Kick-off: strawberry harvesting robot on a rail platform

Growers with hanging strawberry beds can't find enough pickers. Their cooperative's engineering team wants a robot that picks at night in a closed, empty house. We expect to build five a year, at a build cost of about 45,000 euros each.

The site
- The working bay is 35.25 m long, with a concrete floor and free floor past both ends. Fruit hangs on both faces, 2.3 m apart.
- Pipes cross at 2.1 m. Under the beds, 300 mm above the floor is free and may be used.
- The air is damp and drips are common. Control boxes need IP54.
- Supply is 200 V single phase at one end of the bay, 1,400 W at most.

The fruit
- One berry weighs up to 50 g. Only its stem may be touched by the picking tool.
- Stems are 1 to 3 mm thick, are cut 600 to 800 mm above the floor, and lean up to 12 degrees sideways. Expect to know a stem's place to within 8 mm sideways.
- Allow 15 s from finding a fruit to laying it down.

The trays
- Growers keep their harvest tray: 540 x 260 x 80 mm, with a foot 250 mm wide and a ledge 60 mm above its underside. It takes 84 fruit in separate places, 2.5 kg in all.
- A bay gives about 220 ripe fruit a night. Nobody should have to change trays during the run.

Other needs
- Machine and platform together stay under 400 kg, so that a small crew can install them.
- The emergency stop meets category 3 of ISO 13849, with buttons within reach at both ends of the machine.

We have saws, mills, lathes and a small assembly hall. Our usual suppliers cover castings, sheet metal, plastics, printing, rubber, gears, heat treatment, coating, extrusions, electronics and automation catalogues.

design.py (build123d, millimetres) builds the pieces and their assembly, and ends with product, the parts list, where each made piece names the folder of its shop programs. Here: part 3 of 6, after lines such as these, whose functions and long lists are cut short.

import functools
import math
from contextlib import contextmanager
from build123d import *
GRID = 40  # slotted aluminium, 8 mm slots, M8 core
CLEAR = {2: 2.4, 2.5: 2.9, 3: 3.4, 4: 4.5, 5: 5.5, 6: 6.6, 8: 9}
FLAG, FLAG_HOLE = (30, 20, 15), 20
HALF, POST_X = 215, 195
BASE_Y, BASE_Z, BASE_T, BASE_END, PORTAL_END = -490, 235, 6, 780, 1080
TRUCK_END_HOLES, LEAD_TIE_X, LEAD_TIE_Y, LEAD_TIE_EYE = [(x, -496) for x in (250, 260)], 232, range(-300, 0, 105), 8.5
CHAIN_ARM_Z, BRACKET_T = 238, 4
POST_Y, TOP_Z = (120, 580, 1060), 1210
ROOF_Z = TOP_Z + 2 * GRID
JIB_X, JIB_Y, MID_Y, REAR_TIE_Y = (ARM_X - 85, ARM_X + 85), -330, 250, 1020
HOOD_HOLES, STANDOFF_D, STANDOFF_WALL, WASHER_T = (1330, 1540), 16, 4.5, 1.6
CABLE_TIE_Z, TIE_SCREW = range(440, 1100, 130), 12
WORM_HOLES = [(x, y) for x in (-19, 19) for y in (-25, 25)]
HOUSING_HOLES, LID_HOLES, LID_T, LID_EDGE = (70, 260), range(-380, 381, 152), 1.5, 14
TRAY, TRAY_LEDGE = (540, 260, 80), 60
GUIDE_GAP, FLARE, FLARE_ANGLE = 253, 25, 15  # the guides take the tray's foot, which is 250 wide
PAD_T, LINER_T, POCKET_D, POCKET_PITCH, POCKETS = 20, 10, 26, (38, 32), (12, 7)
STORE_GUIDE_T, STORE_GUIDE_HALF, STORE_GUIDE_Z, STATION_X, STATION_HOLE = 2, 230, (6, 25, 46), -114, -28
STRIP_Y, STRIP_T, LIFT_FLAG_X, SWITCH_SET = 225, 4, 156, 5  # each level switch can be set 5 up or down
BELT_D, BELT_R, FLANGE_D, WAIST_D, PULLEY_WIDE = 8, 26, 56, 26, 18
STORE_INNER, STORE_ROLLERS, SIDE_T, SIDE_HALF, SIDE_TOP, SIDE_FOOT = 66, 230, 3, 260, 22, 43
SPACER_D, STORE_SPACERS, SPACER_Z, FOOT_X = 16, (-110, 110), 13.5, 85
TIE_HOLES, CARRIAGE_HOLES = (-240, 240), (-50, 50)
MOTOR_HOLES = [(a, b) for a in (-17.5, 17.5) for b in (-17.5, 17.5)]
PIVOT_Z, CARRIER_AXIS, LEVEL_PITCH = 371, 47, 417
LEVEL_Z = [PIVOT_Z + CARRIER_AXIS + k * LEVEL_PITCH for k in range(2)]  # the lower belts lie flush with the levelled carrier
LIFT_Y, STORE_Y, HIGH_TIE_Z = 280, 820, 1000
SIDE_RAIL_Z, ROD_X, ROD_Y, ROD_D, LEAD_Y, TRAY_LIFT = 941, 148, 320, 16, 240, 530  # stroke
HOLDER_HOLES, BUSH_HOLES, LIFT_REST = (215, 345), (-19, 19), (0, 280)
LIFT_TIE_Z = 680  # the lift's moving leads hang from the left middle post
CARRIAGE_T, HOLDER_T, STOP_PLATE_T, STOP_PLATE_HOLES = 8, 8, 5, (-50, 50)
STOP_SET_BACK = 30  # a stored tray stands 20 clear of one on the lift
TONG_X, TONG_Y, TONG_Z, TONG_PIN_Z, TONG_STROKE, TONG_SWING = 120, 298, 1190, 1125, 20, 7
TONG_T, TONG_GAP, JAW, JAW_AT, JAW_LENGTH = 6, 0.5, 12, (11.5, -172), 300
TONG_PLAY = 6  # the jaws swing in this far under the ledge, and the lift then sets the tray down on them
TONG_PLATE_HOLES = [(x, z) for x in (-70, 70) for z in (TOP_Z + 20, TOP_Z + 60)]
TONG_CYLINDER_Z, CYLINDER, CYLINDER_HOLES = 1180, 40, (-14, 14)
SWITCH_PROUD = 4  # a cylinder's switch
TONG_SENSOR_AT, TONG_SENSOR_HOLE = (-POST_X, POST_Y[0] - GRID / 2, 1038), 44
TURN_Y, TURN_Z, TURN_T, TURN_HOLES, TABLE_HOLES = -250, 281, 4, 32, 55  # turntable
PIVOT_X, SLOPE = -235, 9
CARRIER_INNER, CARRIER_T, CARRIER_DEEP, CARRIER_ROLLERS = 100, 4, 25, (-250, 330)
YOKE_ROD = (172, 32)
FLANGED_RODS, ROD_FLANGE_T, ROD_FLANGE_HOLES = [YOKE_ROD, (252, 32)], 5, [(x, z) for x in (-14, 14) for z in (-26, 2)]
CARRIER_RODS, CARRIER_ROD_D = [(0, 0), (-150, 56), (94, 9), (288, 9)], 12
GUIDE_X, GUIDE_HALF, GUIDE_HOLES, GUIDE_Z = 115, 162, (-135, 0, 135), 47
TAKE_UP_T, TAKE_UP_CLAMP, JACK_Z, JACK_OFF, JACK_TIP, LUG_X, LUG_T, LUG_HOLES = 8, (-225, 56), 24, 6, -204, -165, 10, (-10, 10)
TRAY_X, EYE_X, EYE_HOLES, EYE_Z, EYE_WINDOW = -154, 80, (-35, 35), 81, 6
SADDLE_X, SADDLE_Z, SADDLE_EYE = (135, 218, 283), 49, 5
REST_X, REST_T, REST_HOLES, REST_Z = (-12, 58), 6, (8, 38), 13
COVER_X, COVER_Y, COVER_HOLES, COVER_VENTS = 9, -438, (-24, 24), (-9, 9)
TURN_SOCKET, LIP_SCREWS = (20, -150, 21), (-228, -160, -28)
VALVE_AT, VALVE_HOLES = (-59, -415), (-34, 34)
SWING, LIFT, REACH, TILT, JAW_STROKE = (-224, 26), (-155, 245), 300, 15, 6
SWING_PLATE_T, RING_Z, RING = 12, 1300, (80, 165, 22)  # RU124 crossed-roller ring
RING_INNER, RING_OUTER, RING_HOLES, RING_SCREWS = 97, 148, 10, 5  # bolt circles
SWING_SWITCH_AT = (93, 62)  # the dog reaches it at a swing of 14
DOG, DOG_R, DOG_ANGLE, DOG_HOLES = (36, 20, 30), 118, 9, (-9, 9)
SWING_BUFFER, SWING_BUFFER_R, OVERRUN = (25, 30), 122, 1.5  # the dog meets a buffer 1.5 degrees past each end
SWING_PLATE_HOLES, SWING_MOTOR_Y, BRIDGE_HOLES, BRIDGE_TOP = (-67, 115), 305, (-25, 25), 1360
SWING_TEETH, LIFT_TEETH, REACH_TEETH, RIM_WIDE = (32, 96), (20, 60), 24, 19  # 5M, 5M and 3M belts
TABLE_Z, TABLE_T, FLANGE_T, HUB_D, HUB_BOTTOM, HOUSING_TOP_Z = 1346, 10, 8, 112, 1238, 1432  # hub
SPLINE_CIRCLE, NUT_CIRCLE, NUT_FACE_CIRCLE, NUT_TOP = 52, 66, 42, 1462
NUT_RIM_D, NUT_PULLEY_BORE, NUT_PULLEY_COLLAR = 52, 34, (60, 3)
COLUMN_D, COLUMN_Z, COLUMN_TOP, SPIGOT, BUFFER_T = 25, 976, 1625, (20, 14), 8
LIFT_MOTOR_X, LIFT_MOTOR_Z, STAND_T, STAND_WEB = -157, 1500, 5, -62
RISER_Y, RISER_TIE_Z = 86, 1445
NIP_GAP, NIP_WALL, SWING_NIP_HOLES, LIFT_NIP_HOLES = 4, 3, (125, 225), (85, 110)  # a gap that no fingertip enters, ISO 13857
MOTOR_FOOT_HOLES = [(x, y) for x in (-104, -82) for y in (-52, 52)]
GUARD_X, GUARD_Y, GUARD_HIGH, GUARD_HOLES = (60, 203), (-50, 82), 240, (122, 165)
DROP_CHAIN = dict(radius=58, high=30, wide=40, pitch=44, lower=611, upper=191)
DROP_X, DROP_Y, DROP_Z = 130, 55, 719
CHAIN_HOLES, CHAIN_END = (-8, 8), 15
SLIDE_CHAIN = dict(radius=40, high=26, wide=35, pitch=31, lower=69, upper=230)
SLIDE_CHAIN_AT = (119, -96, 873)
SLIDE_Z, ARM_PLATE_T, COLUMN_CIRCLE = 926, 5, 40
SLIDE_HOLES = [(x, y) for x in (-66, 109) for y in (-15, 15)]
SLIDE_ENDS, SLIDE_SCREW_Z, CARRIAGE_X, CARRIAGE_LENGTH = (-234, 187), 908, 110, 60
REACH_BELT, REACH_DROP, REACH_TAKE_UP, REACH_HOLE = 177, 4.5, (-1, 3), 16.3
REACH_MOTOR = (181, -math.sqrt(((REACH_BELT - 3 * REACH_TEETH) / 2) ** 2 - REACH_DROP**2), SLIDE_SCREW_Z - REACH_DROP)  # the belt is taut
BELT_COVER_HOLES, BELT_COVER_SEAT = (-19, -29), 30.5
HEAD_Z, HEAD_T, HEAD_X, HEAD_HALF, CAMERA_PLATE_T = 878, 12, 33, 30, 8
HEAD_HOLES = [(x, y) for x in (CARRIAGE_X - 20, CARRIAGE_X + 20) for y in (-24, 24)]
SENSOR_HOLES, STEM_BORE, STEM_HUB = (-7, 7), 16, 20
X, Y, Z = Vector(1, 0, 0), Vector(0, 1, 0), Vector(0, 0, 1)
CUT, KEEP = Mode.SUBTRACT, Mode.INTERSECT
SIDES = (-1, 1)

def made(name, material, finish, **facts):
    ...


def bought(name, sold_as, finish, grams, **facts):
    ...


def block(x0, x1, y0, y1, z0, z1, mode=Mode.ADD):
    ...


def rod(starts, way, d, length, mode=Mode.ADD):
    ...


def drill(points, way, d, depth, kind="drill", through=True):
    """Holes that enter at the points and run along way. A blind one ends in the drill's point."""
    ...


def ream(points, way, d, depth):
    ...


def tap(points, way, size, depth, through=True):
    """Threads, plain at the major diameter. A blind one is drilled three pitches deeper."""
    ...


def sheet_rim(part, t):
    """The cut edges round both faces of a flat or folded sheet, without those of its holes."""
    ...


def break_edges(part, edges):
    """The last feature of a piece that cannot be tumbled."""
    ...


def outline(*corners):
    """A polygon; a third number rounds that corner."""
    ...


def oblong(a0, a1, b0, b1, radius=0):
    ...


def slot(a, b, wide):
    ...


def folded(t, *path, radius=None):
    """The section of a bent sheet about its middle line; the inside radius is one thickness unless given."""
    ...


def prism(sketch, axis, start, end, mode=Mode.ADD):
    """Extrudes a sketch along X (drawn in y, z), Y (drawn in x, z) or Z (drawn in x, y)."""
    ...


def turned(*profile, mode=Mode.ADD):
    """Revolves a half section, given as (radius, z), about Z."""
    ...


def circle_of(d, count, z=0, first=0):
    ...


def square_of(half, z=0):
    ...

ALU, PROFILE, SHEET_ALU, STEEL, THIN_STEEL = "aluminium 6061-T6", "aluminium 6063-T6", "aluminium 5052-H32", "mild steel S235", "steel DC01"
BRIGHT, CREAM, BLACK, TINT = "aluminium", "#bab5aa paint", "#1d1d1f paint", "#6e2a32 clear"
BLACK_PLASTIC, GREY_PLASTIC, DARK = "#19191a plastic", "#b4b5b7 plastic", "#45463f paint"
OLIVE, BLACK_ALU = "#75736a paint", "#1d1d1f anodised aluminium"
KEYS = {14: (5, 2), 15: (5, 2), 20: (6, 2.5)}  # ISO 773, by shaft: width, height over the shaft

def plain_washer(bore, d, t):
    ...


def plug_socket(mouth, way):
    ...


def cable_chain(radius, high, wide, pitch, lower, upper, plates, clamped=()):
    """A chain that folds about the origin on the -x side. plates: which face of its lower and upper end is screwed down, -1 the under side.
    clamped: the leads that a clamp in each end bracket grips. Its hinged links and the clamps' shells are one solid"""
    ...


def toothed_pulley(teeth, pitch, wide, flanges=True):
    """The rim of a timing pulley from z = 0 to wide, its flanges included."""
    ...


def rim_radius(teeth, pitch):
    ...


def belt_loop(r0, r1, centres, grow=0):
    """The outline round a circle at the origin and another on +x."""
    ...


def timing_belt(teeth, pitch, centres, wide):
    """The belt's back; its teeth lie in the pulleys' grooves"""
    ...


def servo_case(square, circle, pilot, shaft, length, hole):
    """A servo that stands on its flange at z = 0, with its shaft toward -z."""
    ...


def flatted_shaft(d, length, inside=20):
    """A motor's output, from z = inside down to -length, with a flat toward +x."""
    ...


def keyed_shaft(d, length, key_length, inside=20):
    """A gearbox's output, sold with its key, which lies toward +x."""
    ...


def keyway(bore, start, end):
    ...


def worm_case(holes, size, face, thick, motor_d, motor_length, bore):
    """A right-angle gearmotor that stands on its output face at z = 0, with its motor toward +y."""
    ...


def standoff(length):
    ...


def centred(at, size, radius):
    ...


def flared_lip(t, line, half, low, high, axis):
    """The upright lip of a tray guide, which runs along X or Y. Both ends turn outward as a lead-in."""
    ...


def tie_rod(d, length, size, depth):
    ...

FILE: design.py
@made("Stop standoff", ALU, BRIGHT)
def make_stop_standoff():
    return standoff(STOP_SET_BACK)


@bought("Station sensor", "diffuse photoelectric sensor 24 V with foot", "#bdb8ab plastic", 50)
def make_station_sensor():
    with BuildPart() as sensor:
        prism(oblong(-16, 16, 0, 52, 4), Y, -10, 10)
        block(-38, 0, -10, 10, 0, 4)
        rod((0, 0, 52), Z, 10, 1)
        drill([(STATION_HOLE, 0, 0)], Z, CLEAR[6], 4)
    return sensor.part


# ---------------------------------------------------------------- tray lift and tongs
CARRIAGE_TOP, HOLDER_Z, BUSH_FLANGE = LEVEL_Z[0] - SIDE_FOOT, SIDE_RAIL_Z + GRID / 2, 6
CARRIAGE_Z, LEAD_GRUB = CARRIAGE_TOP - CARRIAGE_T, 69
STRIP_X, STRIP_HOLES, LIFT_FLAG_HOLE = POST_X - GRID / 2, (BASE_Z + GRID / 2, SIDE_RAIL_Z), (LIFT_FLAG_X - FLAG_HOLE, STRIP_Y - LIFT_Y)
LIFT_TIE = Vector(GRID / 2 - POST_X, POST_Y[1], LIFT_TIE_Z)
TONG_LEVEL = TONG_Z + JAW_AT[1] + JAW / 2 + TONG_PLAY - (LEVEL_Z[0] + BELT_R + BELT_D / 2 + TRAY_LEDGE)
LEVEL_SWITCHES = [(STRIP_Y + 10, CARRIAGE_TOP + FLAG[2] / 2 + lift) for lift in (0, LEVEL_PITCH, TONG_LEVEL)]  # lower belts, upper belts, tongs


@made("Guide rod", "hardened shaft steel", "chrome")
def make_guide_rod():
    return tie_rod(ROD_D, HOLDER_Z - BASE_Z, 8, 18)

@made("Rod holder", ALU, BRIGHT)
def make_rod_holder():
    """The origin lies on the line through rod and screw, half way up the plate."""
    with BuildPart() as plate:
        prism(oblong(ROD_X - HALF + 2, 10, HOLDER_HOLES[0] - 13, HOLDER_HOLES[1] + 13, 4), Z, -HOLDER_T / 2, HOLDER_T / 2)
        drill([(ROD_X - POST_X, y, HOLDER_T / 2) for y in HOLDER_HOLES], -Z, CLEAR[6], HOLDER_T)
        drill([(0, ROD_Y, HOLDER_T / 2)], -Z, CLEAR[8], HOLDER_T)
        ream([(0, LEAD_Y, HOLDER_T / 2)], -Z, 14, HOLDER_T)
    return plate.part


@bought("Plain bush", "flanged polymer bush 12 x 14 x 6", "#4a4a48 plastic", 1, material="PA6")
def make_plain_bush():
    with BuildPart() as bush:
        turned((6.03, -4), (6.7, -4), (7.02, -3.5), (7.02, 0), (10, 0), (10, 1.8), (6.03, 1.8))
    return bush.part


@made("Lift carriage", ALU, BRIGHT)
def make_lift_carriage():
    with BuildPart() as plate:
        prism(outline((-ROD_X - 23, -72, 6), (ROD_X, -72, 6), (ROD_X, 4, 6), (ROD_X + 23, 4, 6), (ROD_X + 23, 72, 6), (-ROD_X - 23, 72, 6)), Z, 0, CARRIAGE_T)
        for side in SIDES:
            prism(oblong(side * 20, side * 62, -45, 45, 10), Z, 0, CARRIAGE_T, CUT)
        seats = [(-ROD_X, ROD_Y - LIFT_Y), (ROD_X, ROD_Y - LIFT_Y), (-ROD_X, LEAD_Y - LIFT_Y)]
        drill([(x, y, 0) for x, y in seats], Z, 28.3, CARRIAGE_T)
        tap([(x, y + d, 0) for x, y in seats for d in BUSH_HOLES], Z, 4, CARRIAGE_T)
        tap([(s * FOOT_X, y, 0) for s in SIDES for y in CARRIAGE_HOLES] + [(STATION_X + STATION_HOLE, 0, 0), (*LIFT_FLAG_HOLE, 0)], Z, 6, CARRIAGE_T)
    return plate.part


@made("Switch strip", STEEL, "zinc steel")
def make_switch_strip():
    """Carries the lift's three level switches, each in a slot of its own."""
    reach = SENSOR_HOLES[1] + SWITCH_SET
    with BuildPart() as strip:
        prism(oblong(STRIP_Y - 20, STRIP_Y + 20, STRIP_HOLES[0] - 15, STRIP_HOLES[1] + 15, 3), X, -STRIP_T, 0)
        drill([(0, STRIP_Y, z) for z in STRIP_HOLES], -X, CLEAR[5], STRIP_T)
        for y, z in LEVEL_SWITCHES:
            prism(slot((y, z - reach), (y, z + reach), CLEAR[3]), X, -STRIP_T, 0, CUT)
    return strip.part


def flanged_sleeve(length, bore):
    with BuildPart() as sleeve:
        rod((0, 0, 0), -Z, 48, BUSH_FLANGE)
        rod((0, 0, 0), Z, 28, length - BUSH_FLANGE)
        rod((0, 0, -BUSH_FLANGE), Z, bore, length, CUT)
        drill(circle_of(2 * BUSH_HOLES[1], 4), -Z, CLEAR[4], BUSH_FLANGE)
    return sleeve.part


@bought("Linear bush", "linear ball bush LMF16L, 16 x 28 x 70", "steel", 190)
def make_linear_bush():
    return flanged_sleeve(HOLDER_Z - TRAY_LIFT - CARRIAGE_Z + BUSH_FLANGE, ROD_D + 0.04)


LEAD_UNIT = "lead screw Tr16 x 8 (P4) with 12 journals and bronze flange nut"


@bought("Lead nut", LEAD_UNIT, "bronze", 170, material="phosphor bronze")
def make_lead_nut():
    return flanged_sleeve(35, 16.1)


@bought("Lead screw", LEAD_UNIT, "steel", 900)
def make_lead_screw():
    top = HOLDER_Z - BASE_Z
    with BuildPart() as screw:
        turned((0, 12), (5.5, 12), (6, 12.5), (6, 76), (8, 76), (8, top - 2), (6, top - 2), (6, top + 11), (5.5, top + 11.5), (0, top + 11.5))
        block(-5.5, -6, -6, 6, 62, 76, CUT)
    return screw.part


STORE_LIFT_UNIT = "worm gear motor 24 V 60 W, 6:1, with brake, encoder and 12 hollow shaft"


@bought("Tray lift gearmotor", STORE_LIFT_UNIT, BLACK, 1700)
def make_tray_lift_gearmotor():
    return worm_case(WORM_HOLES, 5, (52, 70), 62, 52, 85, 20)


@bought("Tray lift output", STORE_LIFT_UNIT, "steel", 130)
def make_tray_lift_output():
    with BuildPart() as sleeve:
        turned((6, 2), (10, 2), (10, 63), (15, 63), (15, 76), (6, 76))
        tap([(15, 0, LEAD_GRUB)], -X, 5, 10)
    return sleeve.part


TONG_PLATE_T, TONG_PLATE_Y, TONG_HUB, TONG_BORE = 8, MID_Y + GRID / 2, 39.6, 10
TONG_PIN = Vector(-TONG_X, TONG_PIN_Z - TONG_Z)  # from the right pivot


@made("Tong plate", ALU, BLACK_ALU)
def make_tong_plate():
    with BuildPart() as plate:
        prism(oblong(-TONG_X - 18, TONG_X + 18, -18, ROOF_Z - 4 - TONG_Z, 6), Y, 0, TONG_PLATE_T)
        drill([(x, 0, z - TONG_Z) for x, z in TONG_PLATE_HOLES], Y, CLEAR[6], TONG_PLATE_T)
        tap([(s * TONG_X, 0, 0) for s in SIDES], Y, 8, TONG_PLATE_T)
        tap([(x, 0, TONG_CYLINDER_Z + 10 - TONG_Z) for x in CYLINDER_HOLES], Y, 4, TONG_PLATE_T)
    return plate.part


@made("Tong crank", STEEL, OLIVE)
def make_tong_crank():
    along, elbow, (x, z) = TONG_PIN.normalized(), (28, -132), JAW_AT
    with BuildPart() as crank:
        with BuildSketch(Plane.XZ.offset(-TONG_GAP / 2)):
            Circle(17)
            add(slot((0, 0), TONG_PIN + along * 2, 24))
            add(slot((0, 0), elbow, 22))
            add(slot(elbow, (x + 9, z - 4), 22))
            add(slot(TONG_PIN - along * 4, TONG_PIN + along * 20, 8.2), mode=CUT)
            add(oblong(x - 20, x + JAW / 2, z - JAW / 2, z + JAW / 2), mode=CUT)
            Circle(10, mode=CUT)
        extrude(amount=-TONG_T)
    return crank.part


@made("Tong hub", STEEL, OLIVE)
def make_tong_hub():
    half, r = TONG_HUB / 2, TONG_BORE / 2
    with BuildPart() as hub:
        turned((r + 0.5, -half), (9.9, -half), (9.9, half - 0.5), (9.4, half), (r + 0.5, half), (r, half - 0.5), (r, 0.5 - half))
    return hub.part


@made("Tong jaw", STEEL, OLIVE)
def make_tong_jaw():
    with BuildPart() as jaw:
        Box(JAW, JAW_LENGTH, JAW)
    return jaw.part


@bought("Shoulder screw", "shoulder screw 10 x 40, M8", "stainless steel", 40, threads=[dict(male=True, d=8, pitch=1.25, **{"from": [0, 0, 0], "to": [0, 0, -11]})])
def make_shoulder_screw():
    with BuildPart() as screw:
        turned((0, -11), (3.4, -11), (4, -10.4), (4, 0), (4.97, 0), (4.97, 40), (8, 40), (8, 47), (0, 47))
        with BuildSketch(Plane.XY.offset(47)):
            RegularPolygon(2.9, 6)
        extrude(amount=-4, mode=CUT)
    return screw.part


def air_cylinder(stroke):
    """Compact cylinder, 25 bore, standing on its closed end, with two push-in ports toward +x."""
    h = CYLINDER / 2
    prism(oblong(-h, h, -h, h, 4), Z, 0, stroke + 32)
    rod((0, 0, 6), Z, 25, stroke + 10, CUT)
    rod((0, 0, 6), Z, 10.1, stroke + 26, CUT)
    rod([(h, 0, 8), (h, 0, stroke + 20)], X, 9, 10)


def piston_rod(length):
    turned((0, 6), (12.45, 6), (12.45, 16), (5, 16), (5, length), (0, length))


def cylinder_switch(stroke):
    """Lies along a cylinder's -y side, and senses the piston's magnet at each end of the stroke."""
    with BuildPart() as switch:
        prism(oblong(-3, 3, 4, stroke + 18, 1), Y, -CYLINDER / 2 - SWITCH_PROUD, -CYLINDER / 2)
    return switch.part


TONG_UNIT = "compact air cylinder 25 x 20 with rod clevis and two-point magnetic switch 24 V"
TONG_CYLINDER_TOP = TONG_CYLINDER_Z + TONG_STROKE + 32


@bought("Tong cylinder", TONG_UNIT, BRIGHT, 170)
def make_tong_cylinder():
    with BuildPart() as body:
        air_cylinder(TONG_STROKE)
        drill([(x, -CYLINDER / 2, TONG_STROKE + 22) for x in CYLINDER_HOLES], Y, CLEAR[4], CYLINDER)
    return body.part


@bought("Tong cylinder switch", TONG_UNIT, BLACK_PLASTIC, 8)
def make_tong_cylinder_switch():
    return cylinder_switch(TONG_STROKE)


@bought("Tong sensor", "miniature photoelectric sensor 24 V, 100 mm range with background suppression, on its bracket", GREY_PLASTIC, 25)
def make_tong_sensor():
    """On the left front post. It looks toward +x at the wall of a tray that hangs in the tongs."""
    with BuildPart() as sensor:
        prism(oblong(-7, 7, -8, TONG_SENSOR_HOLE + 7, 3), Y, -2, 0)
        prism(oblong(-3, 17, -8, 28, 2), Y, -14, -2)
        rod((17, -8, 0), X, 7, 1)  # lens
        drill([(0, 0, TONG_SENSOR_HOLE)], -Y, CLEAR[5], 2)
    return sensor.part


@bought("Tong rod", TONG_UNIT, "steel", 110)
def make_tong_rod():
    pin = TONG_CYLINDER_TOP - TONG_PIN_Z
    with BuildPart() as rod_end:
        piston_rod(pin - 30)
        prism(outline((-8, pin - 32), (8, pin - 32), (8, pin + 9, 7), (-8, pin + 9, 7)), Y, -12, 12)
        block(-8, 8, -TONG_T - TONG_GAP, TONG_T + TONG_GAP, pin - 24, pin + 9, CUT)
        ream([(0, -12, pin)], Y, 8, 24)
    return rod_end.part


# ---------------------------------------------------------------- tray carrier
CARRIER_OUT = CARRIER_INNER + CARRIER_T
TRAY_Z, LINER = CARRIER_AXIS + BELT_R + BELT_D / 2, (TRAY[0] - 24, TRAY[1] - 26)
SADDLES = [(x, -CARRIER_OUT - SIDE_T * (x < GUIDE_X + GUIDE_HALF - 14), SADDLE_Z) for x in SADDLE_X]  # on the guide, or beyond it on the side
YOKE_AT = Vector(YOKE_ROD[0], 0, YOKE_ROD[1]).rotate(Axis.Y, SLOPE) + Vector(PIVOT_X, 0, PIVOT_Z)
LEVEL_X, LEVEL_STROKE, LEVEL_SEAT = -60, 27, 46.5
TURN_UNIT = "hollow rotary table 130 with self-locking worm drive, 24 V 20 W motor, absolute encoder on the table and two limit switches"


@bought("Turntable base", TURN_UNIT, BRIGHT, 2100)
def make_turntable_base():
    with BuildPart() as base:
        prism(oblong(-65, 65, -65, 65, 8), Z, 0, 37)
        block(-20, 20, -175, -65, 1, 41)
        block(65, 85, -18, 18, 1, 30)  # encoder and limit switches
        plug_socket(TURN_SOCKET, -X)
        rod((0, 0, 0), Z, 30, 37, CUT)
        rod((0, 0, 20), Z, 80.1, 17, CUT)
        drill(square_of(TABLE_HOLES), Z, CLEAR[5], 37)
        drill(square_of(TABLE_HOLES, 10), Z, 10, 27)
    return base.part


@bought("Turntable", TURN_UNIT, "steel", 900)
def make_turntable():
    top = TURN_Z - BASE_Z
    with BuildPart() as table:
        turned((12, 20), (40, 20), (40, 37.5), (55, 37.5), (55, top), (15, top), (15, top + 3), (12, top + 3))
        tap(square_of(TURN_HOLES, top), -Z, 5, top - 37.5)
    return table.part


@made("Turntable cover", THIN_STEEL, CREAM)
def make_turntable_cover():
    with BuildPart() as cover:
        prism(folded(LID_T, (-18, LID_T / 2), (LID_T / 2, LID_T / 2), (LID_T / 2, 43), (110, 43), radius=2), X, -37, 37)
        drill([(x, -10, 0) for x in COVER_HOLES], Z, CLEAR[4], LID_T)
        drill([(x, 50, 43 + LID_T / 2) for x in COVER_VENTS], -Z, 4, LID_T)
    return cover.part


@bought("Level valve", "5/2 solenoid valve 24 V 1 W, spring return, with exhaust throttles and 4 mm push-in ports", "#3f72b5 plastic", 120)
def make_level_valve():
    with BuildPart() as valve:
        prism(oblong(-15, 15, -40, 40, 2), Z, 0, 6)
        prism(oblong(-15, 15, -28, 28, 2), Z, 6, 43)
        drill([(0, y, 0) for y in VALVE_HOLES], Z, CLEAR[4], 6)
    return valve.part


@made("Turn frame", STEEL, CREAM)
def make_turn_frame():
    t, out, pivot = TURN_T, CARRIER_INNER - 2, PIVOT_Z - TURN_Z
    left = PIVOT_X - 18
    with BuildPart() as frame:
        prism(folded(t, (t / 2 - out, 28), (t / 2 - out, t / 2), (out - t / 2, t / 2), (out - t / 2, 28)), X, left, 58)
        for side in SIDES:
            prism(outline((left, 28), (PIVOT_X + 34, 28), (PIVOT_X + 18, pivot + 15, 10), (left, pivot + 15, 10)), Y, side * out, side * (out - t))
            ream([(PIVOT_X, side * out, pivot)], Y * -side, 14, t)
        prism(oblong(-205, -100, -55, 55, 15), Z, 0, t, CUT)
        drill([(0, 0, 0)], Z, 30.3, t)
        drill(square_of(TURN_HOLES), Z, CLEAR[5], t)
        tap([(LEVEL_X + d, d, 0) for d in CYLINDER_HOLES], Z, 4, t)
        tap([(x, -out, REST_Z) for x in REST_HOLES + LIP_SCREWS], Y, 4, t)
        break_edges(frame.part, sheet_rim(frame.part, t))
    return frame.part


@made("Rest plate", STEEL, CREAM)
def make_rest_plate():
    """On the turn frame's lip, half a millimetre under the sloping carrier: it takes the load if someone leans on the low end."""
    slope = math.radians(SLOPE)
    under = lambda x: PIVOT_Z - TURN_Z - CARRIER_DEEP / math.cos(slope) - (x - PIVOT_X) * math.tan(slope) - 0.5
    left, right = REST_X
    with BuildPart() as plate:
        prism(outline((left, 2, 2), (right, 2, 2), (right, under(right), 2), (left, under(left), 2)), Y, -REST_T, 0)
        drill([(x, 0, REST_Z) for x in REST_HOLES], -Y, CLEAR[4], REST_T)
    return plate.part


LEVEL_UNIT = "compact air cylinder 25 x 27 with slotted rod end and two-point magnetic switch 24 V"


@bought("Level cylinder", LEVEL_UNIT, BRIGHT, 190)
def make_level_cylinder():
    with BuildPart() as body:
        air_cylinder(LEVEL_STROKE)
        drill([(d, d, 0) for d in CYLINDER_HOLES], Z, CLEAR[4], LEVEL_STROKE + 32)
        drill([(d, d, LEVEL_SEAT) for d in CYLINDER_HOLES], Z, 7.6, LEVEL_STROKE)
    return body.part


@bought("Level cylinder switch", LEVEL_UNIT, BLACK_PLASTIC, 8)
def make_level_cylinder_switch():
    return cylinder_switch(LEVEL_STROKE)


@bought("Level rod", LEVEL_UNIT, "steel", 110)
def make_level_rod():
    eye = YOKE_AT.Z - TURN_Z - TURN_T
    with BuildPart() as rod_end:
        piston_rod(eye - 10)
        prism(oblong(-16, 16, eye - 12, eye + 12, 6), Y, -6, 6)
        prism(slot((-4, eye), (4, eye), CARRIER_ROD_D + 0.1), Y, -6, 6, CUT)
    return rod_end.part


def carrier_side():
    idler, drive = CARRIER_ROLLERS
    top = CARRIER_AXIS + SIDE_TOP
    prism(outline((idler - 30, -CARRIER_DEEP, 3), (drive - 12, -CARRIER_DEEP, 3), (drive - 12, 20, 3), (drive + 26, 20, 8), (drive + 26, top, 3), (idler - 30, top, 3)), Y, 0, CARRIER_T)
    prism(slot((idler - 4, CARRIER_AXIS), (idler + 10, CARRIER_AXIS), CLEAR[5]), Y, 0, CARRIER_T, CUT)
    drill([(x, 0, z) for x, z in CARRIER_RODS], Y, CLEAR[6], CARRIER_T)
    drill([(x + a, 0, z + b) for x, z in FLANGED_RODS for a, b in ROD_FLANGE_HOLES], Y, CLEAR[4], CARRIER_T)
    drill([(138, 0, z) for z in (18, 28)], Y, 5, CARRIER_T)
    tap([(GUIDE_X + x, 0, GUIDE_Z) for x in GUIDE_HOLES] + [(LUG_X, 0, JACK_Z + z) for z in LUG_HOLES], Y, 4, CARRIER_T)
    tap([(TAKE_UP_CLAMP[0], 0, TAKE_UP_CLAMP[1])], Y, 4, CARRIER_T)


@made("Carrier plain side", STEEL, CREAM)
def make_carrier_plain_side():
    with BuildPart() as plate:
        carrier_side()
        drill([(CARRIER_ROLLERS[1], 0, CARRIER_AXIS)], Y, CLEAR[5], CARRIER_T)
        break_edges(plate.part, sheet_rim(plate.part, CARRIER_T))
    return plate.part


@made("Carrier motor side", STEEL, CREAM)
def make_carrier_motor_side():
    with BuildPart() as plate:
        carrier_side()
        drill([(CARRIER_ROLLERS[1], 0, CARRIER_AXIS)], Y, 22.3, CARRIER_T)
        tap([(CARRIER_ROLLERS[1] + a, 0, CARRIER_AXIS + b) for a, b in MOTOR_HOLES], Y, 3, CARRIER_T)
        break_edges(plate.part, sheet_rim(plate.part, CARRIER_T))
    return plate.part


@made("Carrier rod", "stainless steel 304", "stainless steel")
def make_carrier_rod():
    return tie_rod(CARRIER_ROD_D, 2 * CARRIER_INNER, 6, 14)


@made("Rod flange", ALU, BRIGHT)
def make_rod_flange():
    with BuildPart() as flange:
        prism(oblong(-20, 20, -33, 12, 3), Z, 0, ROD_FLANGE_T)
        ream([(0, 0, 0)], Z, CARRIER_ROD_D, ROD_FLANGE_T)
        tap([(a, b, 0) for a, b in ROD_FLANGE_HOLES], Z, 4, ROD_FLANGE_T)
    return flange.part


@made("Tray guide", STEEL, "#b9b8b4 paint")
def make_tray_guide():
    """Stands out from the carrier's side toward -y. The tray sensor looks through a window in its lip, 4 above the belts."""
    lip, shelf, top = CARRIER_OUT - (GUIDE_GAP + SIDE_T) / 2, 63.5, EYE_Z + 7
    with BuildPart() as guide:
        prism(folded(SIDE_T, (-SIDE_T / 2, 39), (-SIDE_T / 2, shelf), (lip, shelf), (lip, top)), X, 14 - GUIDE_HALF, GUIDE_HALF - 14)
        flared_lip(SIDE_T, lip, GUIDE_HALF, shelf + 2 * SIDE_T, top, X)
        drill([(s * EYE_X, lip - SIDE_T / 2, EYE_Z) for s in SIDES], Y, EYE_WINDOW, SIDE_T)
        drill([(x, 0, GUIDE_Z) for x in GUIDE_HOLES], -Y, CLEAR[4], SIDE_T)
        tap([(EYE_X + x, lip - SIDE_T / 2, EYE_Z) for x in EYE_HOLES], Y, 3, SIDE_T)
        break_edges(guide.part, sheet_rim(guide.part, SIDE_T))
    return guide.part


@bought("Tray sensor", "tubular side-view photoelectric sensor 24 V, 50 mm range with background suppression, in its clamp", BRIGHT, 90)
def make_tray_sensor():
    with BuildPart() as sensor:
        rod((-28, -9, 0), X, 17, 56)
        rod((-58, -8.5, 0), X, 8, 30)
        rod((0, 0, 0), Y, EYE_WINDOW - 1, 1.5)  # lens
        block(-41, 41, -3, 0, -6, 6)
        for x in EYE_HOLES:
            block(x - 6, x + 6, -13, 0, -7, 7)
        drill([(x, 0, 0) for x in EYE_HOLES], -Y, CLEAR[3], 13)
    return sensor.part


def tie_saddle(eye, bore):
    with BuildPart() as saddle:
        prism(oblong(-11, 11, -7, 7, 4), Y, -2, 0)
        rod((-2, -eye, 0), X, bore + 2.8, 4)
        rod((-2, -eye, 0), X, bore, 4, CUT)
    return saddle.part


@bought("Tie saddle", "self-adhesive saddle 22 x 14 with cable tie", "white plastic", 1.5, material="PA6")
def make_tie_saddle():
    return tie_saddle(SADDLE_EYE, 5.2)


@bought("Bundle saddle", "self-adhesive saddle 22 x 14 with cable tie, black", BLACK_PLASTIC, 1.5, material="PA6")
def make_bundle_saddle():
    return tie_saddle(LEAD_TIE_EYE, 12.6)


@bought("Take-up washer", "heavy washer DIN 7349 M4, 12 x 1.6", "stainless steel", 1.2)
def make_take_up_washer():
    return plain_washer(4.3, 12, WASHER_T)


@made("Take-up plate", ALU, BRIGHT)
def make_take_up_plate():
    idler, (x, z) = CARRIER_ROLLERS[0], TAKE_UP_CLAMP
    with BuildPart() as plate:
        prism(outline((idler - 32, 35, 2), (JACK_TIP - 16, 35, 2), (JACK_TIP - 16, JACK_Z - 8, 2), (JACK_TIP, JACK_Z - 8, 2), (JACK_TIP, 69, 2), (idler - 32, 69, 2)), Y, 0, TAKE_UP_T)
        drill([(idler, 0, CARRIER_AXIS)], Y, CLEAR[5], TAKE_UP_T)
        prism(slot((x - 8, z), (x + 4, z), 6), Y, 0, TAKE_UP_T, CUT)
    return plate.part


@made("Jack lug", ALU, BRIGHT)
def make_jack_lug():
    with BuildPart() as lug:
        block(-LUG_T / 2, LUG_T / 2, 0, 15, -16, 16)
        tap([(-LUG_T / 2, JACK_OFF, 0)], X, 6, LUG_T)
        drill([(0, 0, z) for z in LUG_HOLES], Y, CLEAR[4], 15)
    return lug.part


@bought("Tray", "stacking harvest tray 540 x 260 x 80, polypropylene", "#13963f plastic", 620, material="PP")
def make_tray():
    (a, b), high, step = [size / 2 for size in TRAY[:2]], TRAY[2], TRAY_LEDGE
    band = [(-a, step - 12), (44 - a, step - 12), (56 - a, step), (a - 56, step), (a - 44, step - 12), (a, step - 12)]
    with BuildPart() as tray:
        prism(outline(*band, *[(x, z + 2) for x, z in band[::-1]]), Y, -b, b)
        prism(oblong(-a, a, -b, b, 14), Z, 0, high, KEEP)
        prism(oblong(-a, a, -b, b, 14), Z, high - 2.5, high)
        prism(oblong(5 - a, a - 5, 5 - b, b - 5, 10), Z, 0, 2.5)
        prism(oblong(9 - a, a - 9, 9 - b, b - 9, 8), Z, 0, high)
        ribs = [s * x for s in SIDES for x in (88, 146, 202, 250)]
        with Locations(*[(x, 0, high / 2) for x in ribs]):
            Box(2.5, 2 * b - 10, high)
        with Locations(*[(0, y, high / 2) for y in (-100, -50, 50, 100)]):
            Box(2 * a - 10, 2.5, high)
        prism(oblong(11 - a, a - 11, 11 - b, b - 11, 6), Z, 2.5, high, CUT)
        with Locations(*[(x, s * (b - 11.5), high / 2) for x in ribs[:3] + ribs[4:7] for s in SIDES]):
            Box(3, 1.6, high)
        drill([(x, -b, 47) for x in (-113, -60, -30, 0, 30, 60, 113)], Y, 9, 2 * b)
        drill([(s * x, -b, 69) for s in SIDES for x in (158, 170, 182)], Y, 7, 2 * b)
        drill([(s * 214, -b, 69) for s in SIDES], Y, 11, 2 * b)
        prism(slot((-32, 36), (32, 36), 20), X, -a, a, CUT)
    return tray.part


@made("Tray pad", "foam", "#dfe6d8 plastic")
def make_tray_pad():
    """The soft floor of the pockets. It brings them up to where the gripper reaches over the rim."""
    with BuildPart() as pad:
        prism(centred((0, 0), LINER, 8), Z, 0, PAD_T)
    return pad.part


@made("Tray liner", "foam", "#dfe6d8 plastic")
def make_tray_liner():
    """84 pockets. Every other line is set off by half a pitch, so that neighbours stand 37 apart, and the last ones 40 from the end walls."""
    (along, across), (rows, lines) = POCKET_PITCH, POCKETS
    with BuildPart() as liner:
        with BuildSketch():
            RectangleRounded(*LINER, 8)
            with Locations(*[(SIDES[k % 2] * along / 4, (k - (lines - 1) / 2) * across) for k in range(lines)]), GridLocations(along, 0, rows, 1):
                Circle(POCKET_D / 2, mode=CUT)
        extrude(amount=LINER_T)
    return liner.part


# ---------------------------------------------------------------- swing and lift
RING_TOP, TABLE_TOP, SWING_PLATE_TOP = RING_Z + RING[2], TABLE_Z + TABLE_T, ROOF_Z + SWING_PLATE_T
JIB_HALF = (JIB_X[1] - JIB_X[0]) / 2
DROP_IN = [DROP_X + s * (DROP_CHAIN["radius"] - DROP_CHAIN["high"] / 2) for s in (1, -1)]  # inner faces of the hanging chain
HANGER_FOOT, HANGER_DROP, HANGER_PAIR = 20, 31, (-11, 11)
DOG_AT = Rot(0, 0, DOG_ANGLE) * Pos(DOG_R, 0, 0)
DOG_SCREWS = [(DOG_AT * Pos(x, 0, 0)).position for x in DOG_HOLES]
BUFFER_LEAD = OVERRUN + math.degrees(math.asin((DOG[1] + SWING_BUFFER[0]) / 2 / SWING_BUFFER_R))
SWING_BUFFERS = [(X * SWING_BUFFER_R).rotate(Axis.Z, DOG_ANGLE + end + side * BUFFER_LEAD) for end, side in zip(SWING, SIDES)]
RING_UNIT = "crossed-roller ring RU124, 80 x 165 x 22, sealed"


@made("Swing plate", ALU, BRIGHT)
def make_swing_plate():
    t, half = SWING_PLATE_T, JIB_HALF + GRID / 2
    with BuildPart() as plate:
        prism(oblong(-half, half, -92, SWING_MOTOR_Y + 45, 6), Z, -t, 0)
        drill([(0, 0, 0)], -Z, 126, t)
        rod((0, 0, 0), -Z, RING[1], SWING_PLATE_TOP - RING_Z, CUT)  # seat of the ring
        tap(circle_of(RING_OUTER, RING_SCREWS, RING_Z - SWING_PLATE_TOP, 90), -Z, 5, RING_Z - ROOF_Z)
        drill([(s * JIB_HALF, y, 0) for s in SIDES for y in (*SWING_PLATE_HOLES, *[SWING_MOTOR_Y + d for d in BRIDGE_HOLES])], -Z, CLEAR[6], t)
        tap([(SWING_SWITCH_AT[0] + x, SWING_SWITCH_AT[1], 0) for x in SENSOR_HOLES], -Z, 3, t)
        tap(SWING_BUFFERS, -Z, 8, t)
        tap([(0, y, 0) for y in SWING_NIP_HOLES], -Z, 4, t)
        flats = plate.faces().filter_by(Plane.XY).sort_by(Axis.Z)
        break_edges(plate.part, flats[0].outer_wire().edges() + flats[-1].outer_wire().edges())
    return plate.part


@made("Swing dog", STEEL, "zinc steel")
def make_swing_dog():
    """Hangs under the swing table. It trips the home switch, and ends an overrun against a buffer."""
    long, wide, high = DOG
    with BuildPart() as dog:
        block(-long / 2, long / 2, -wide / 2, wide / 2, -high, 0)
        tap([(x, 0, 0) for x in DOG_HOLES], -Z, 6, 12, False)
    return dog.part


@bought("Swing buffer", "round urethane stop 25 x 30, 90 Shore A, on a steel sleeve for M8", "#c9a33c plastic", 30, material="TPU")
def make_swing_buffer():
    d, high = SWING_BUFFER
    with BuildPart() as buffer:
        turned((4.25, 0), (d / 2, 0), (d / 2, high, 2), (4.25, high))
    return buffer.part


@bought("Swing ring outer", RING_UNIT, "steel", 1500)
def make_swing_ring_outer():
    r, high = RING[1] / 2, RING[2]
    with BuildPart() as ring:
        turned((62, 0), (r - 0.6, 0), (r, 0.6), (r, high - 0.6), (r - 0.6, high), (62, high), (62, high / 2 + 4), (66, high / 2), (62, high / 2 - 4))
        drill(circle_of(RING_OUTER, RING_HOLES, 0, 90), Z, CLEAR[5], high)
        drill(circle_of(RING_OUTER, RING_HOLES, 16, 90), Z, 9.5, 6)
    return ring.part


@bought("Swing ring inner", RING_UNIT, "steel", 1100)
def make_swing_ring_inner():
    r, high = RING[0] / 2, RING[2]
    with BuildPart() as ring:
        turned((r + 0.6, 0), (61.95, 0), (61.95, high / 2 - 4), (65.95, high / 2), (61.95, high / 2 + 4), (61.95, high), (r + 0.6, high), (r, high - 0.6), (r, 0.6))
        tap(circle_of(RING_INNER, RING_HOLES, high), -Z, 5, high)
    return ring.part


@bought("Swing pulley", "timing pulley 96-5M-15, aluminium, bored 80 and drilled to order", BRIGHT, 780, material=ALU)
def make_swing_pulley():
    high = TABLE_Z - RING_TOP
    with BuildPart() as pulley:
        toothed_pulley(SWING_TEETH[1], 5, RIM_WIDE, False)
        rod((0, 0, -2), Z, HUB_D, high)
        rod((0, 0, -2), Z, RING[0], high, CUT)
        drill(circle_of(RING_INNER, RING_SCREWS, -2), Z, CLEAR[5], high)
    return pulley.part


def motor_pulley(teeth, pitch, wide, bore, hub, hub_length, size, keyed=False):
    with BuildPart() as pulley:
        toothed_pulley(teeth, pitch, wide)
        rod((0, 0, wide), Z, hub, hub_length)
        rod((0, 0, 0), Z, bore, wide + hub_length, CUT)
        if keyed:
            keyway(bore, 0, wide + hub_length)
        tap([(hub / 2, 0, wide + hub_length / 2)], -X, size, (hub - bore) / 2 + 1)
    return pulley.part


@bought("Swing motor pulley", "timing pulley 32-5M-15, 14 bore with keyway", BRIGHT, 120, material=ALU)
def make_swing_motor_pulley():
    return motor_pulley(SWING_TEETH[0], 5, RIM_WIDE, 14, 34, 10, 5, keyed=True)


@bought("Swing belt", "timing belt 5M, 15 wide, 940 long", "black rubber", 60, material="rubber")
def make_swing_belt():
    return timing_belt(SWING_TEETH[::-1], 5, SWING_MOTOR_Y, 15)


def nip_guard(teeth, centres, holes, stand):
    """Fills a 5M belt's loop up to its four nips, so that neither finger nor cable is drawn in. It stands on two posts; the large pulley is at the origin."""
    large, small = [rim_radius(n, 5) for n in teeth[::-1]]
    with BuildSketch(mode=Mode.PRIVATE) as plan:
        add(belt_loop(large, small, centres, -NIP_GAP))
        Circle(large + NIP_GAP, mode=CUT)
        with Locations((centres, 0)):
            Circle(small + 2.5 + NIP_GAP, mode=CUT)
        fillet(plan.vertices(), 1)
    with BuildPart() as guard:
        prism(plan.sketch, Z, stand, stand + RIM_WIDE)
        prism(offset(plan.sketch, -NIP_WALL, mode=Mode.PRIVATE), Z, stand + NIP_WALL, stand + RIM_WIDE, CUT)
        rod([(x, 0, 0) for x in holes], Z, 14, stand)
        drill([(x, 0, 0) for x in holes], Z, CLEAR[4], stand + NIP_WALL)
        drill([(sum(holes) / 2, 0, stand)], Z, 6, NIP_WALL)  # drain
    return guard.part


@made("Swing nip guard", "PA12", BLACK_PLASTIC)
def make_swing_nip_guard():
    return nip_guard(SWING_TEETH, SWING_MOTOR_Y, SWING_NIP_HOLES, RING_TOP + 2 - SWING_PLATE_TOP)


SWING_UNIT = "AC servo 200 V 100 W with multi-turn absolute encoder, 24 V spring brake and 25:1 planetary gearbox, 60 flange"


@bought("Swing servo", SWING_UNIT, BLACK, 1700)
def make_swing_servo():
    return servo_case(60, 70, 50, 14, 165, CLEAR[5])


@bought("Swing servo shaft", SWING_UNIT, "steel", 65)
def make_swing_servo_shaft():
    return keyed_shaft(14, 35, 28)


@made("Servo bridge", STEEL, "zinc steel")
def make_servo_bridge():
    t, high, foot = STAND_T, BRIDGE_TOP - SWING_PLATE_TOP, JIB_HALF + 14
    with BuildPart() as bridge:
        prism(folded(t, (-foot, t / 2), (-60, t / 2), (-60, high - t / 2), (60, high - t / 2), (60, t / 2), (foot, t / 2)), Y, -42, 42)
        drill([(0, 0, high)], -Z, 50.3, t)
        tap(circle_of(70, 4, high, 45), -Z, 5, t)
        for side in SIDES:
            for y in BRIDGE_HOLES:  # slots take up the belt
                prism(slot((side * JIB_HALF, y - 4), (side * JIB_HALF, y + 4), CLEAR[6]), Z, 0, t, CUT)
    return bridge.part


@made("Swing table", ALU, BLACK_ALU)
def make_swing_table():
    front, rear, right = GUARD_Y[0] - 22, GUARD_Y[1] + 22, GUARD_X[1]
    with BuildPart() as table:
        prism(outline((-118, -66, 8), (40, -66), (60, front), (right - 24, front, 6), (right, -45, 6), (right, 77, 4), (right - 24, rear, 6), (60, rear, 6), (20, 66), (-118, 66, 8)), Z, 0, TABLE_T)
        prism(oblong(145, 180, -30, 20, 12), Z, 0, TABLE_T, CUT)
        drill(DOG_SCREWS, Z, CLEAR[6], TABLE_T)
        prism(oblong(DROP_IN[0] + 2, DROP_IN[0] + 50, DROP_Y - 17, DROP_Y + 17, 5), Z, 0, TABLE_T, CUT)  # cables drop into the chain
        drill([(0, 0, 0)], Z, RING[0] + 0.4, TABLE_T)
        drill(circle_of(RING_INNER, RING_SCREWS), Z, 7, TABLE_T)
        tap([(x, y, 0) for x, y in MOTOR_FOOT_HOLES], Z, 5, TABLE_T)
        tap([(x, y, 0) for x in GUARD_HOLES for y in (front + 9, rear - 9)] + [(DROP_IN[0] - HANGER_FOOT, DROP_Y + y, 0) for y in HANGER_PAIR], Z, 4, TABLE_T)
    return table.part

@made("Swing hub", ALU, BRIGHT)
def make_swing_hub():
    """Passes down through table, pulley and ring, and holds the spline nut at its foot. z = 0 is the table's top."""
    foot, pilot, r = HUB_BOTTOM - TABLE_TOP, RING_Z + 4 - TABLE_TOP, RING[0] / 2 - 0.01
    with BuildPart() as hub:
        turned((21.5, foot), (33.5, foot), (34, foot + 0.5), (34, pilot), (r - 1, pilot), (r, pilot + 1), (r, 0), (HUB_D / 2, 0), (HUB_D / 2, FLANGE_T - 0.5), (HUB_D / 2 - 0.5, FLANGE_T),
               (25.5, FLANGE_T), (25, FLANGE_T - 0.5), (25, FLANGE_T - 5), (21, FLANGE_T - 5), (21, foot + 0.5))
        drill(circle_of(RING_INNER, RING_SCREWS, FLANGE_T), -Z, CLEAR[5], FLANGE_T)
        tap(circle_of(SPLINE_CIRCLE, 4, foot, 45), Z, 4, 10, False)
    return hub.part


@made("Nut housing", ALU, BLACK_ALU)
def make_nut_housing():
    """Stands on the hub and holds the bearing of the turning ball nut."""
    top = HOUSING_TOP_Z - TABLE_TOP - FLANGE_T
    with BuildPart() as housing_:
        turned((20, -4), (24.48, -4), (24.98, -3.5), (24.98, 0), (HUB_D / 2, 0), (HUB_D / 2, FLANGE_T - 0.5), (HUB_D / 2 - 0.5, FLANGE_T), (40, FLANGE_T), (40, top - 0.5), (39.5, top),
               (29.5, top), (29, top - 0.5), (29, top - 40), (20, top - 40))
        drill(circle_of(RING_INNER, RING_SCREWS), Z, CLEAR[5], FLANGE_T)
        tap(circle_of(NUT_CIRCLE, 6, top), -Z, 4, 10, False)
    return housing_.part


SPLINE_UNIT, GROOVES = "ball screw spline 25 x 25 lead, 663 long, with keyseat and tapped hole at its foot, with turning nut in its angular-contact bearing", circle_of(COLUMN_D + 1, 4, 0, 45)


@bought("Column", SPLINE_UNIT, "chrome", 2450)
def make_column():
    """z = 0 is the shoulder of its spigot; the helical track is left undrawn"""
    length, d, spigot = COLUMN_TOP - COLUMN_Z, SPIGOT[0], SPIGOT[1] - 0.5  # short of the flange, so that the end screw draws that onto the shoulder
    wide, proud = KEYS[d]
    with BuildPart() as shaft:
        turned((0, -spigot), (d / 2 - 0.5, -spigot), (d / 2, 0.5 - spigot), (d / 2, 0), (COLUMN_D / 2, 0), (COLUMN_D / 2, length), (0, length))
        rod(GROOVES, Z, 4, length, CUT)
        block(d / 2 + proud - wide, d / 2, -wide / 2, wide / 2, -spigot, -0.5, CUT)
        tap([(0, 0, -spigot)], Z, 8, 20, False)
        tap([(0, 0, length)], -Z, 8, 18, False)
    return shaft.part


@bought("Column key", "parallel key ISO 773 B 6 x 6, cut to 13.2", "steel", 3, material="steel C45")
def make_column_key():
    """Goes in once the column has passed its nuts. The arm bracket shuts it in."""
    wide, proud = KEYS[SPIGOT[0]]
    with BuildPart() as key:
        block(SPIGOT[0] / 2 + proud - wide, SPIGOT[0] / 2 + proud, -wide / 2, wide / 2, 0.1 - SPIGOT[1], -0.7)
    return key.part


@bought("Ball nut", SPLINE_UNIT, "steel", 420)
def make_ball_nut():
    top, bore = NUT_TOP - HOUSING_TOP_Z, COLUMN_D / 2 + 0.05
    with BuildPart() as nut:
        turned((bore, -36), (21, -36), (21, -18), (24, -15), (21, -12), (21, 9), (NUT_RIM_D / 2, 9), (NUT_RIM_D / 2, top), (bore, top))
        tap(circle_of(NUT_FACE_CIRCLE, 4, top, 45), -Z, 4, 12, False)
    return nut.part


@bought("Ball nut bearing", SPLINE_UNIT, "steel", 420)
def make_ball_nut_bearing():
    with BuildPart() as ring:
        turned((21.05, -34), (28.5, -34), (29, -33.5), (29, 0), (37.5, 0), (37.5, 7), (21.05, 7), (21.05, -12), (24.05, -15), (21.05, -18))
        drill(circle_of(NUT_CIRCLE, 6), Z, CLEAR[4], 7)
    return ring.part


@bought("Spline nut", "flanged ball spline nut LF25 with wipers", "steel", 540)
def make_spline_nut():
    with BuildPart() as nut:
        turned((COLUMN_D / 2 + 0.03, -9), (31, -9), (31, 0), (21, 0), (21, 61.5), (20.5, 62), (COLUMN_D / 2 + 0.03, 62))
        rod([p - Z * 9 for p in GROOVES], Z, 3.94, 71)  # its rows of balls
        drill(circle_of(SPLINE_CIRCLE, 4, 0, 45), -Z, CLEAR[4], 9)
        drill(circle_of(SPLINE_CIRCLE, 4, -4, 45), -Z, 8, 5)
    return nut.part


@bought("Lift buffer", "urethane washer 30 x 24.4 x 8, 90 Shore A", "#c9a33c plastic", 2, material="TPU")
def make_lift_buffer():
    with BuildPart() as washer:
        turned((12.2, 0), (15, 0), (15, BUFFER_T), (12.2, BUFFER_T))
    return washer.part


@made("Column cap", STEEL, "zinc steel")
def make_column_cap():
    """One holds the upper buffer. The other spreads the pull of the end screw under the arm bracket."""
    with BuildPart() as cap:
        rod((0, 0, 0), Z, 30, 4)
        drill([(0, 0, 0)], Z, CLEAR[8], 4)
    return cap.part


@bought("Nut pulley", "timing pulley 60-5M-15, aluminium, bored 34, recessed 52 H7 and drilled to order", BLACK_ALU, 300, material=ALU)
def make_nut_pulley():
    """Its collar centres it on the ball nut's rim. The upper buffer lands in its bore, and has room to bulge there."""
    seat, (d, deep) = NUT_RIM_D / 2, NUT_PULLEY_COLLAR
    with BuildPart() as pulley:
        toothed_pulley(LIFT_TEETH[1], 5, RIM_WIDE, False)
        turned((seat, 0), (seat, 0.5 - deep), (seat + 0.5, -deep), (d / 2, -deep), (d / 2, 0))
        rod((0, 0, 0), Z, NUT_PULLEY_BORE, RIM_WIDE, CUT)
        rod((0, 0, 8), Z, 60, 11, CUT)
        drill(circle_of(NUT_FACE_CIRCLE, 4, 0, 45), Z, CLEAR[4], 8)
    return pulley.part


@bought("Lift motor pulley", "timing pulley 20-5M-15, 14 bore", BRIGHT, 40, material=ALU)
def make_lift_motor_pulley():
    return motor_pulley(LIFT_TEETH[0], 5, RIM_WIDE, 14, 25, 9, 4)


@bought("Lift belt", "timing belt 5M, 15 wide, 520 long", "black rubber", 35, material="rubber")
def make_lift_belt():
    return timing_belt(LIFT_TEETH[::-1], 5, -LIFT_MOTOR_X, 15)


@made("Lift nip guard", "PA12", BLACK_PLASTIC)
def make_lift_nip_guard():
    return nip_guard(LIFT_TEETH, -LIFT_MOTOR_X, LIFT_NIP_HOLES, LIFT_MOTOR_Z - STAND_T - NUT_TOP - RIM_WIDE)


LIFT_UNIT = "AC servo 200 V 200 W with multi-turn absolute encoder and 24 V spring brake, 60 flange"


@bought("Lift servo", LIFT_UNIT, BLACK, 1300)
def make_lift_servo():
    return servo_case(60, 70, 50, 14, 150, CLEAR[5])


@bought("Lift servo shaft", LIFT_UNIT, "steel", 65)
def make_lift_servo_shaft():
    return flatted_shaft(14, 34)


@made("Lift motor stand", STEEL, "zinc steel")
def make_lift_motor_stand():
    t, high, web, nose = STAND_T, LIFT_MOTOR_Z - TABLE_TOP, STAND_WEB, LIFT_MOTOR_X - 36
    with BuildPart() as stand:
        prism(folded(t, (-116, t / 2), (web, t / 2), (web, high - t / 2), (nose, high - t / 2)), Y, -64, 64)
        for side in SIDES:
            prism(outline((nose, side * 38), (web - 12, side * 38, 4), (web - 12, side * 64), (nose, side * 64)), Z, high - t, high, CUT)
        prism(oblong(-44, 44, NUT_TOP - 6 - TABLE_TOP, NUT_TOP + 22 - TABLE_TOP, 6), X, web - t, web + t, CUT)  # the belt runs through
        ear = RISER_TIE_Z - TABLE_TOP  # holds the cables that rise beside it
        prism(outline((64, ear - 12), (RISER_Y + 18, ear - 12, 5), (RISER_Y + 18, ear + 24, 5), (64, ear + 24)), X, web - t / 2, web + t / 2)
        tap([(web - t / 2, RISER_Y, ear + TIE_SCREW)], X, 5, t)
        drill([(LIFT_MOTOR_X, 0, high)], -Z, 50.3, t)
        drill([(-x, 0, high) for x in LIFT_NIP_HOLES], -Z, CLEAR[4], t)
        tap([p + X * LIFT_MOTOR_X for p in circle_of(70, 4, high, 45)], -Z, 5, t)
        for x, y in MOTOR_FOOT_HOLES:  # slots take up the belt
            prism(slot((x - 2, y), (x + 2, y), CLEAR[5]), Z, 0, t, CUT)
    return stand.part


@made("Cable guard", SHEET_ALU, "#c9c6c0 paint")
def make_cable_guard():
    """Swings with the arm, and keeps the cables off the hood where they turn down into the chain."""
    t, (left, right), (front, rear), short = 2, GUARD_X, GUARD_Y, 102
    with BuildPart() as guard:
        prism(folded(t, (left, front + t / 2), (right - t / 2, front + t / 2), (right - t / 2, rear - t / 2), (short, rear - t / 2)), Z, 8, GUARD_HIGH)
        for y, way in ((front, -1), (rear, 1)):
            prism(folded(t, (y - way * t / 2, 20), (y - way * t / 2, t / 2), (y + way * 21, t / 2)), X, short + 8, right - 26)
            drill([(x, y + way * 13, 0) for x in GUARD_HOLES], Z, CLEAR[4], t)
    return guard.part


@made("Chain hanger", SHEET_ALU, BRIGHT)
def make_chain_hanger():
    t = BRACKET_T
    with BuildPart() as hanger:
        prism(folded(t, (-HANGER_FOOT - 9, -t / 2), (-t / 2, -t / 2), (-t / 2, -HANGER_DROP - 14)), Y, -20, 20)
        drill([(-HANGER_FOOT, y, 0) for y in HANGER_PAIR], -Z, CLEAR[4], t)
        tap([(0, y, -HANGER_DROP) for y in CHAIN_HOLES], -X, 4, t)
    return hanger.part


@bought("Drop chain", "cable chain 30 x 40, R58, 22 links with end brackets", BLACK_PLASTIC, 600, material="PA6")
def make_drop_chain():
    return cable_chain(**DROP_CHAIN, plates=(1, -1))


# ---------------------------------------------------------------- reach
ARM_PLATE_TOP, ARM_BRACKET_TOP = SLIDE_Z + ARM_PLATE_T, COLUMN_Z - SPIGOT[1]
SLIDE_CHAIN_ENDS = [SLIDE_CHAIN_AT[0] - SLIDE_CHAIN[run] + CHAIN_END for run in ("lower", "upper")]
SLIDE_UNIT = "U-rail ball screw actuator, 50 wide, 300 stroke, 10 lead, for a folded-back motor"


@made("Column flange", "stainless steel 303", "stainless steel")
def make_column_flange():
    """An M8 screw in the column's end draws it onto the shoulder with 15 kN; an ISO 773 key takes the peaks of the swing."""
    r, high = SPIGOT[0] / 2, SPIGOT[1]
    with BuildPart() as flange:
        turned((r, 0), (26, 0), (26, high - 0.5), (25.5, high), (r + 0.5, high), (r, high - 0.5))
        drill(circle_of(COLUMN_CIRCLE, 4, high, 45), -Z, CLEAR[5], high)
        keyway(SPIGOT[0], 0, high)
    return flange.part


@made("Arm bracket", STEEL, "#c4c2bb paint")
def make_arm_bracket():
    t, high, (left, right) = 4, ARM_BRACKET_TOP - ARM_PLATE_TOP, (-48, 91)
    with BuildPart() as bracket:
        prism(folded(t, (left - 28, t / 2), (left, t / 2), (left, high - t / 2), (right, high - t / 2), (right, t / 2), (right + 28, t / 2)), Y, -28, 28)
        drill([(x, y, 0) for x, y in SLIDE_HOLES], Z, CLEAR[4], t)
        drill(circle_of(COLUMN_CIRCLE, 4, high, 45), -Z, CLEAR[5], t)
        drill([(0, 0, high)], -Z, CLEAR[8], t)
    return bracket.part


@made("Arm plate", ALU, BRIGHT)
def make_arm_plate():
    tow, front = SLIDE_CHAIN_ENDS[1], SLIDE_CHAIN_AT[1] - 19
    with BuildPart() as plate:
        prism(outline((tow - 16, front, 4), (tow + 50, front, 4), (tow + 50, -28, 8), (130, -28, 4), (130, DROP_Y + 22, 4), (DROP_IN[1] - 39, DROP_Y + 22, 4), (DROP_IN[1] - 39, 28, 8), (tow - 16, 28, 4)), Z, 0, ARM_PLATE_T)
        prism(oblong(DROP_IN[1] - 28, DROP_IN[1] - 2, DROP_Y - 17, DROP_Y + 17, 5), Z, 0, ARM_PLATE_T, CUT)  # cables rise from the chain
        drill([(x, y, 0) for x, y in SLIDE_HOLES], Z, 5, ARM_PLATE_T)
        tap([(tow, SLIDE_CHAIN_AT[1] + y, 0) for y in CHAIN_HOLES] + [(DROP_IN[1] + HANGER_FOOT, DROP_Y + y, 0) for y in HANGER_PAIR], Z, 4, ARM_PLATE_T)
    return plate.part


SLIDE_RUN = (CARRIAGE_X - CARRIAGE_LENGTH / 2 - REACH, CARRIAGE_X + CARRIAGE_LENGTH / 2)  # between the buffers
SCREW_DROP = SLIDE_SCREW_Z - SLIDE_Z


@bought("Slide rail", SLIDE_UNIT, "blackened steel", 1500)
def make_slide_rail():
    half = [(25, 0), (25, -26), (17, -26), (17, -21), (19, -18), (17, -15), (17, -8)]
    with BuildPart() as rail:
        prism(outline(*half, *[(-y, z) for y, z in half[::-1]]), X, SLIDE_RUN[0] - 6, SLIDE_RUN[1] + 6)
        tap([(x, y, 0) for x, y in SLIDE_HOLES], -Z, 4, 8)
    return rail.part


@bought("Slide ends", SLIDE_UNIT, BRIGHT, 380)
def make_slide_ends():
    """End blocks with buffers and screw bearings, cover strip, and a motor plate whose slots take up the belt."""
    (left, right), (x, y, z) = SLIDE_ENDS, REACH_MOTOR
    with BuildPart() as ends:
        block(left, SLIDE_RUN[0] - 6, -25, 25, -45, 0)
        block(SLIDE_RUN[1] + 6, right, -25, 25, -45, 0)
        block(x, right, y - 25, 25, -45, 0)
        block(left, right, -15, 15, -45, -43)
        rod([(SLIDE_RUN[0] - 6, 0, SCREW_DROP), (SLIDE_RUN[1], 0, SCREW_DROP)], X, 17, 6)
        rod((left + 2, 0, SCREW_DROP), X, 8.06, right - left, CUT)
        for off, wide in ((0, 30), (-REACH_HOLE, CLEAR[4]), (REACH_HOLE, CLEAR[4])):
            prism(slot(*[(y + off + d, z - SLIDE_Z + off) for d in REACH_TAKE_UP], wide), X, x, right, CUT)
        tap([(right, b, -21) for b in BELT_COVER_HOLES], -X, 3, 6)
    return ends.part


@bought("Slide screw", SLIDE_UNIT, "steel", 240)
def make_slide_screw():
    end = SLIDE_ENDS[1] + 19
    with BuildPart() as screw:
        rod((SLIDE_ENDS[0] + 2, 0, 0), X, 8, end - SLIDE_ENDS[0] - 2)
        rod((SLIDE_RUN[0], 0, 0), X, 10, SLIDE_RUN[1] - SLIDE_RUN[0])
        block(end - 18, end, -4, 4, 3.5, 4, CUT)
    return screw.part


@bought("Slide carriage", SLIDE_UNIT, "steel", 330)
def make_slide_carriage():
    bottom = HEAD_Z - SLIDE_Z
    half = [(16.95, -8.5), (16.95, -15), (18.95, -18), (16.95, -21), (16.95, -27), (29, -27), (29, bottom), (17, bottom), (17, -40)]
    with BuildPart() as carriage:
        prism(outline(*half, *[(-y, z) for y, z in half[::-1]]), X, -CARRIAGE_LENGTH / 2, CARRIAGE_LENGTH / 2)
        rod((-CARRIAGE_LENGTH / 2, 0, SCREW_DROP), X, 10.1, CARRIAGE_LENGTH, CUT)
        tap([(x - CARRIAGE_X, y, bottom) for x, y in HEAD_HOLES], Z, 4, 10, False)
    return carriage.part


REACH_UNIT = "AC servo 200 V 50 W with multi-turn absolute encoder, 40 flange"


@bought("Reach servo", REACH_UNIT, BLACK, 330)
def make_reach_servo():
    return servo_case(40, 46.1, 30, 8, 76, CLEAR[4])


@bought("Reach servo shaft", REACH_UNIT, "steel", 20)
def make_reach_servo_shaft():
    return flatted_shaft(8, 25)


@bought("Reach pulley", "timing pulley 24-3M-9, 8 bore", BRIGHT, 14, material=ALU)
def make_reach_pulley():
    return motor_pulley(REACH_TEETH, 3, 12, 8, 17, 6, 3)


REACH_CENTRES = Vector(0, REACH_MOTOR[1], REACH_MOTOR[2] - SLIDE_SCREW_Z)


@bought("Reach belt", "timing belt 3M, 9 wide, 177 long", "black rubber", 4, material="rubber")
def make_reach_belt():
    return timing_belt((REACH_TEETH, REACH_TEETH), 3, REACH_CENTRES.length, 9)


@made("Belt cover", "PA12", "#b8b5ad plastic")
def make_belt_cover():
    deep, front = 32, REACH_MOTOR[1] - 25
    with BuildPart() as cover:
        prism(oblong(front, 25, -45, 0, 4), X, 0, deep)
        fillet(cover.faces().sort_by(Axis.X)[-1].edges(), 2)
        prism(oblong(front + 2, 23, -43, -2, 2), X, 0, deep - 2, CUT)
        rod([(0, y, -21) for y in BELT_COVER_HOLES], X, 8, deep - 2)
        drill([(0, y, -21) for y in BELT_COVER_HOLES], X, 3.6, deep)
        drill([(BELT_COVER_SEAT, y, -21) for y in BELT_COVER_HOLES], X, 6.2, 3)
    return cover.part


@bought("Slide chain", "cable chain 26 x 35, R40, 14 links with end brackets", BLACK_PLASTIC, 200, material="PA6")
def make_slide_chain():
    return cable_chain(**SLIDE_CHAIN, plates=(1, 1))


# ---------------------------------------------------------------- head
HEAD_MID, CAMERA_X = HEAD_Z - HEAD_T / 2, HEAD_X - CAMERA_PLATE_T
TOW_Z = SLIDE_CHAIN_AT[2] - SLIDE_CHAIN["radius"] + SLIDE_CHAIN["high"] / 2
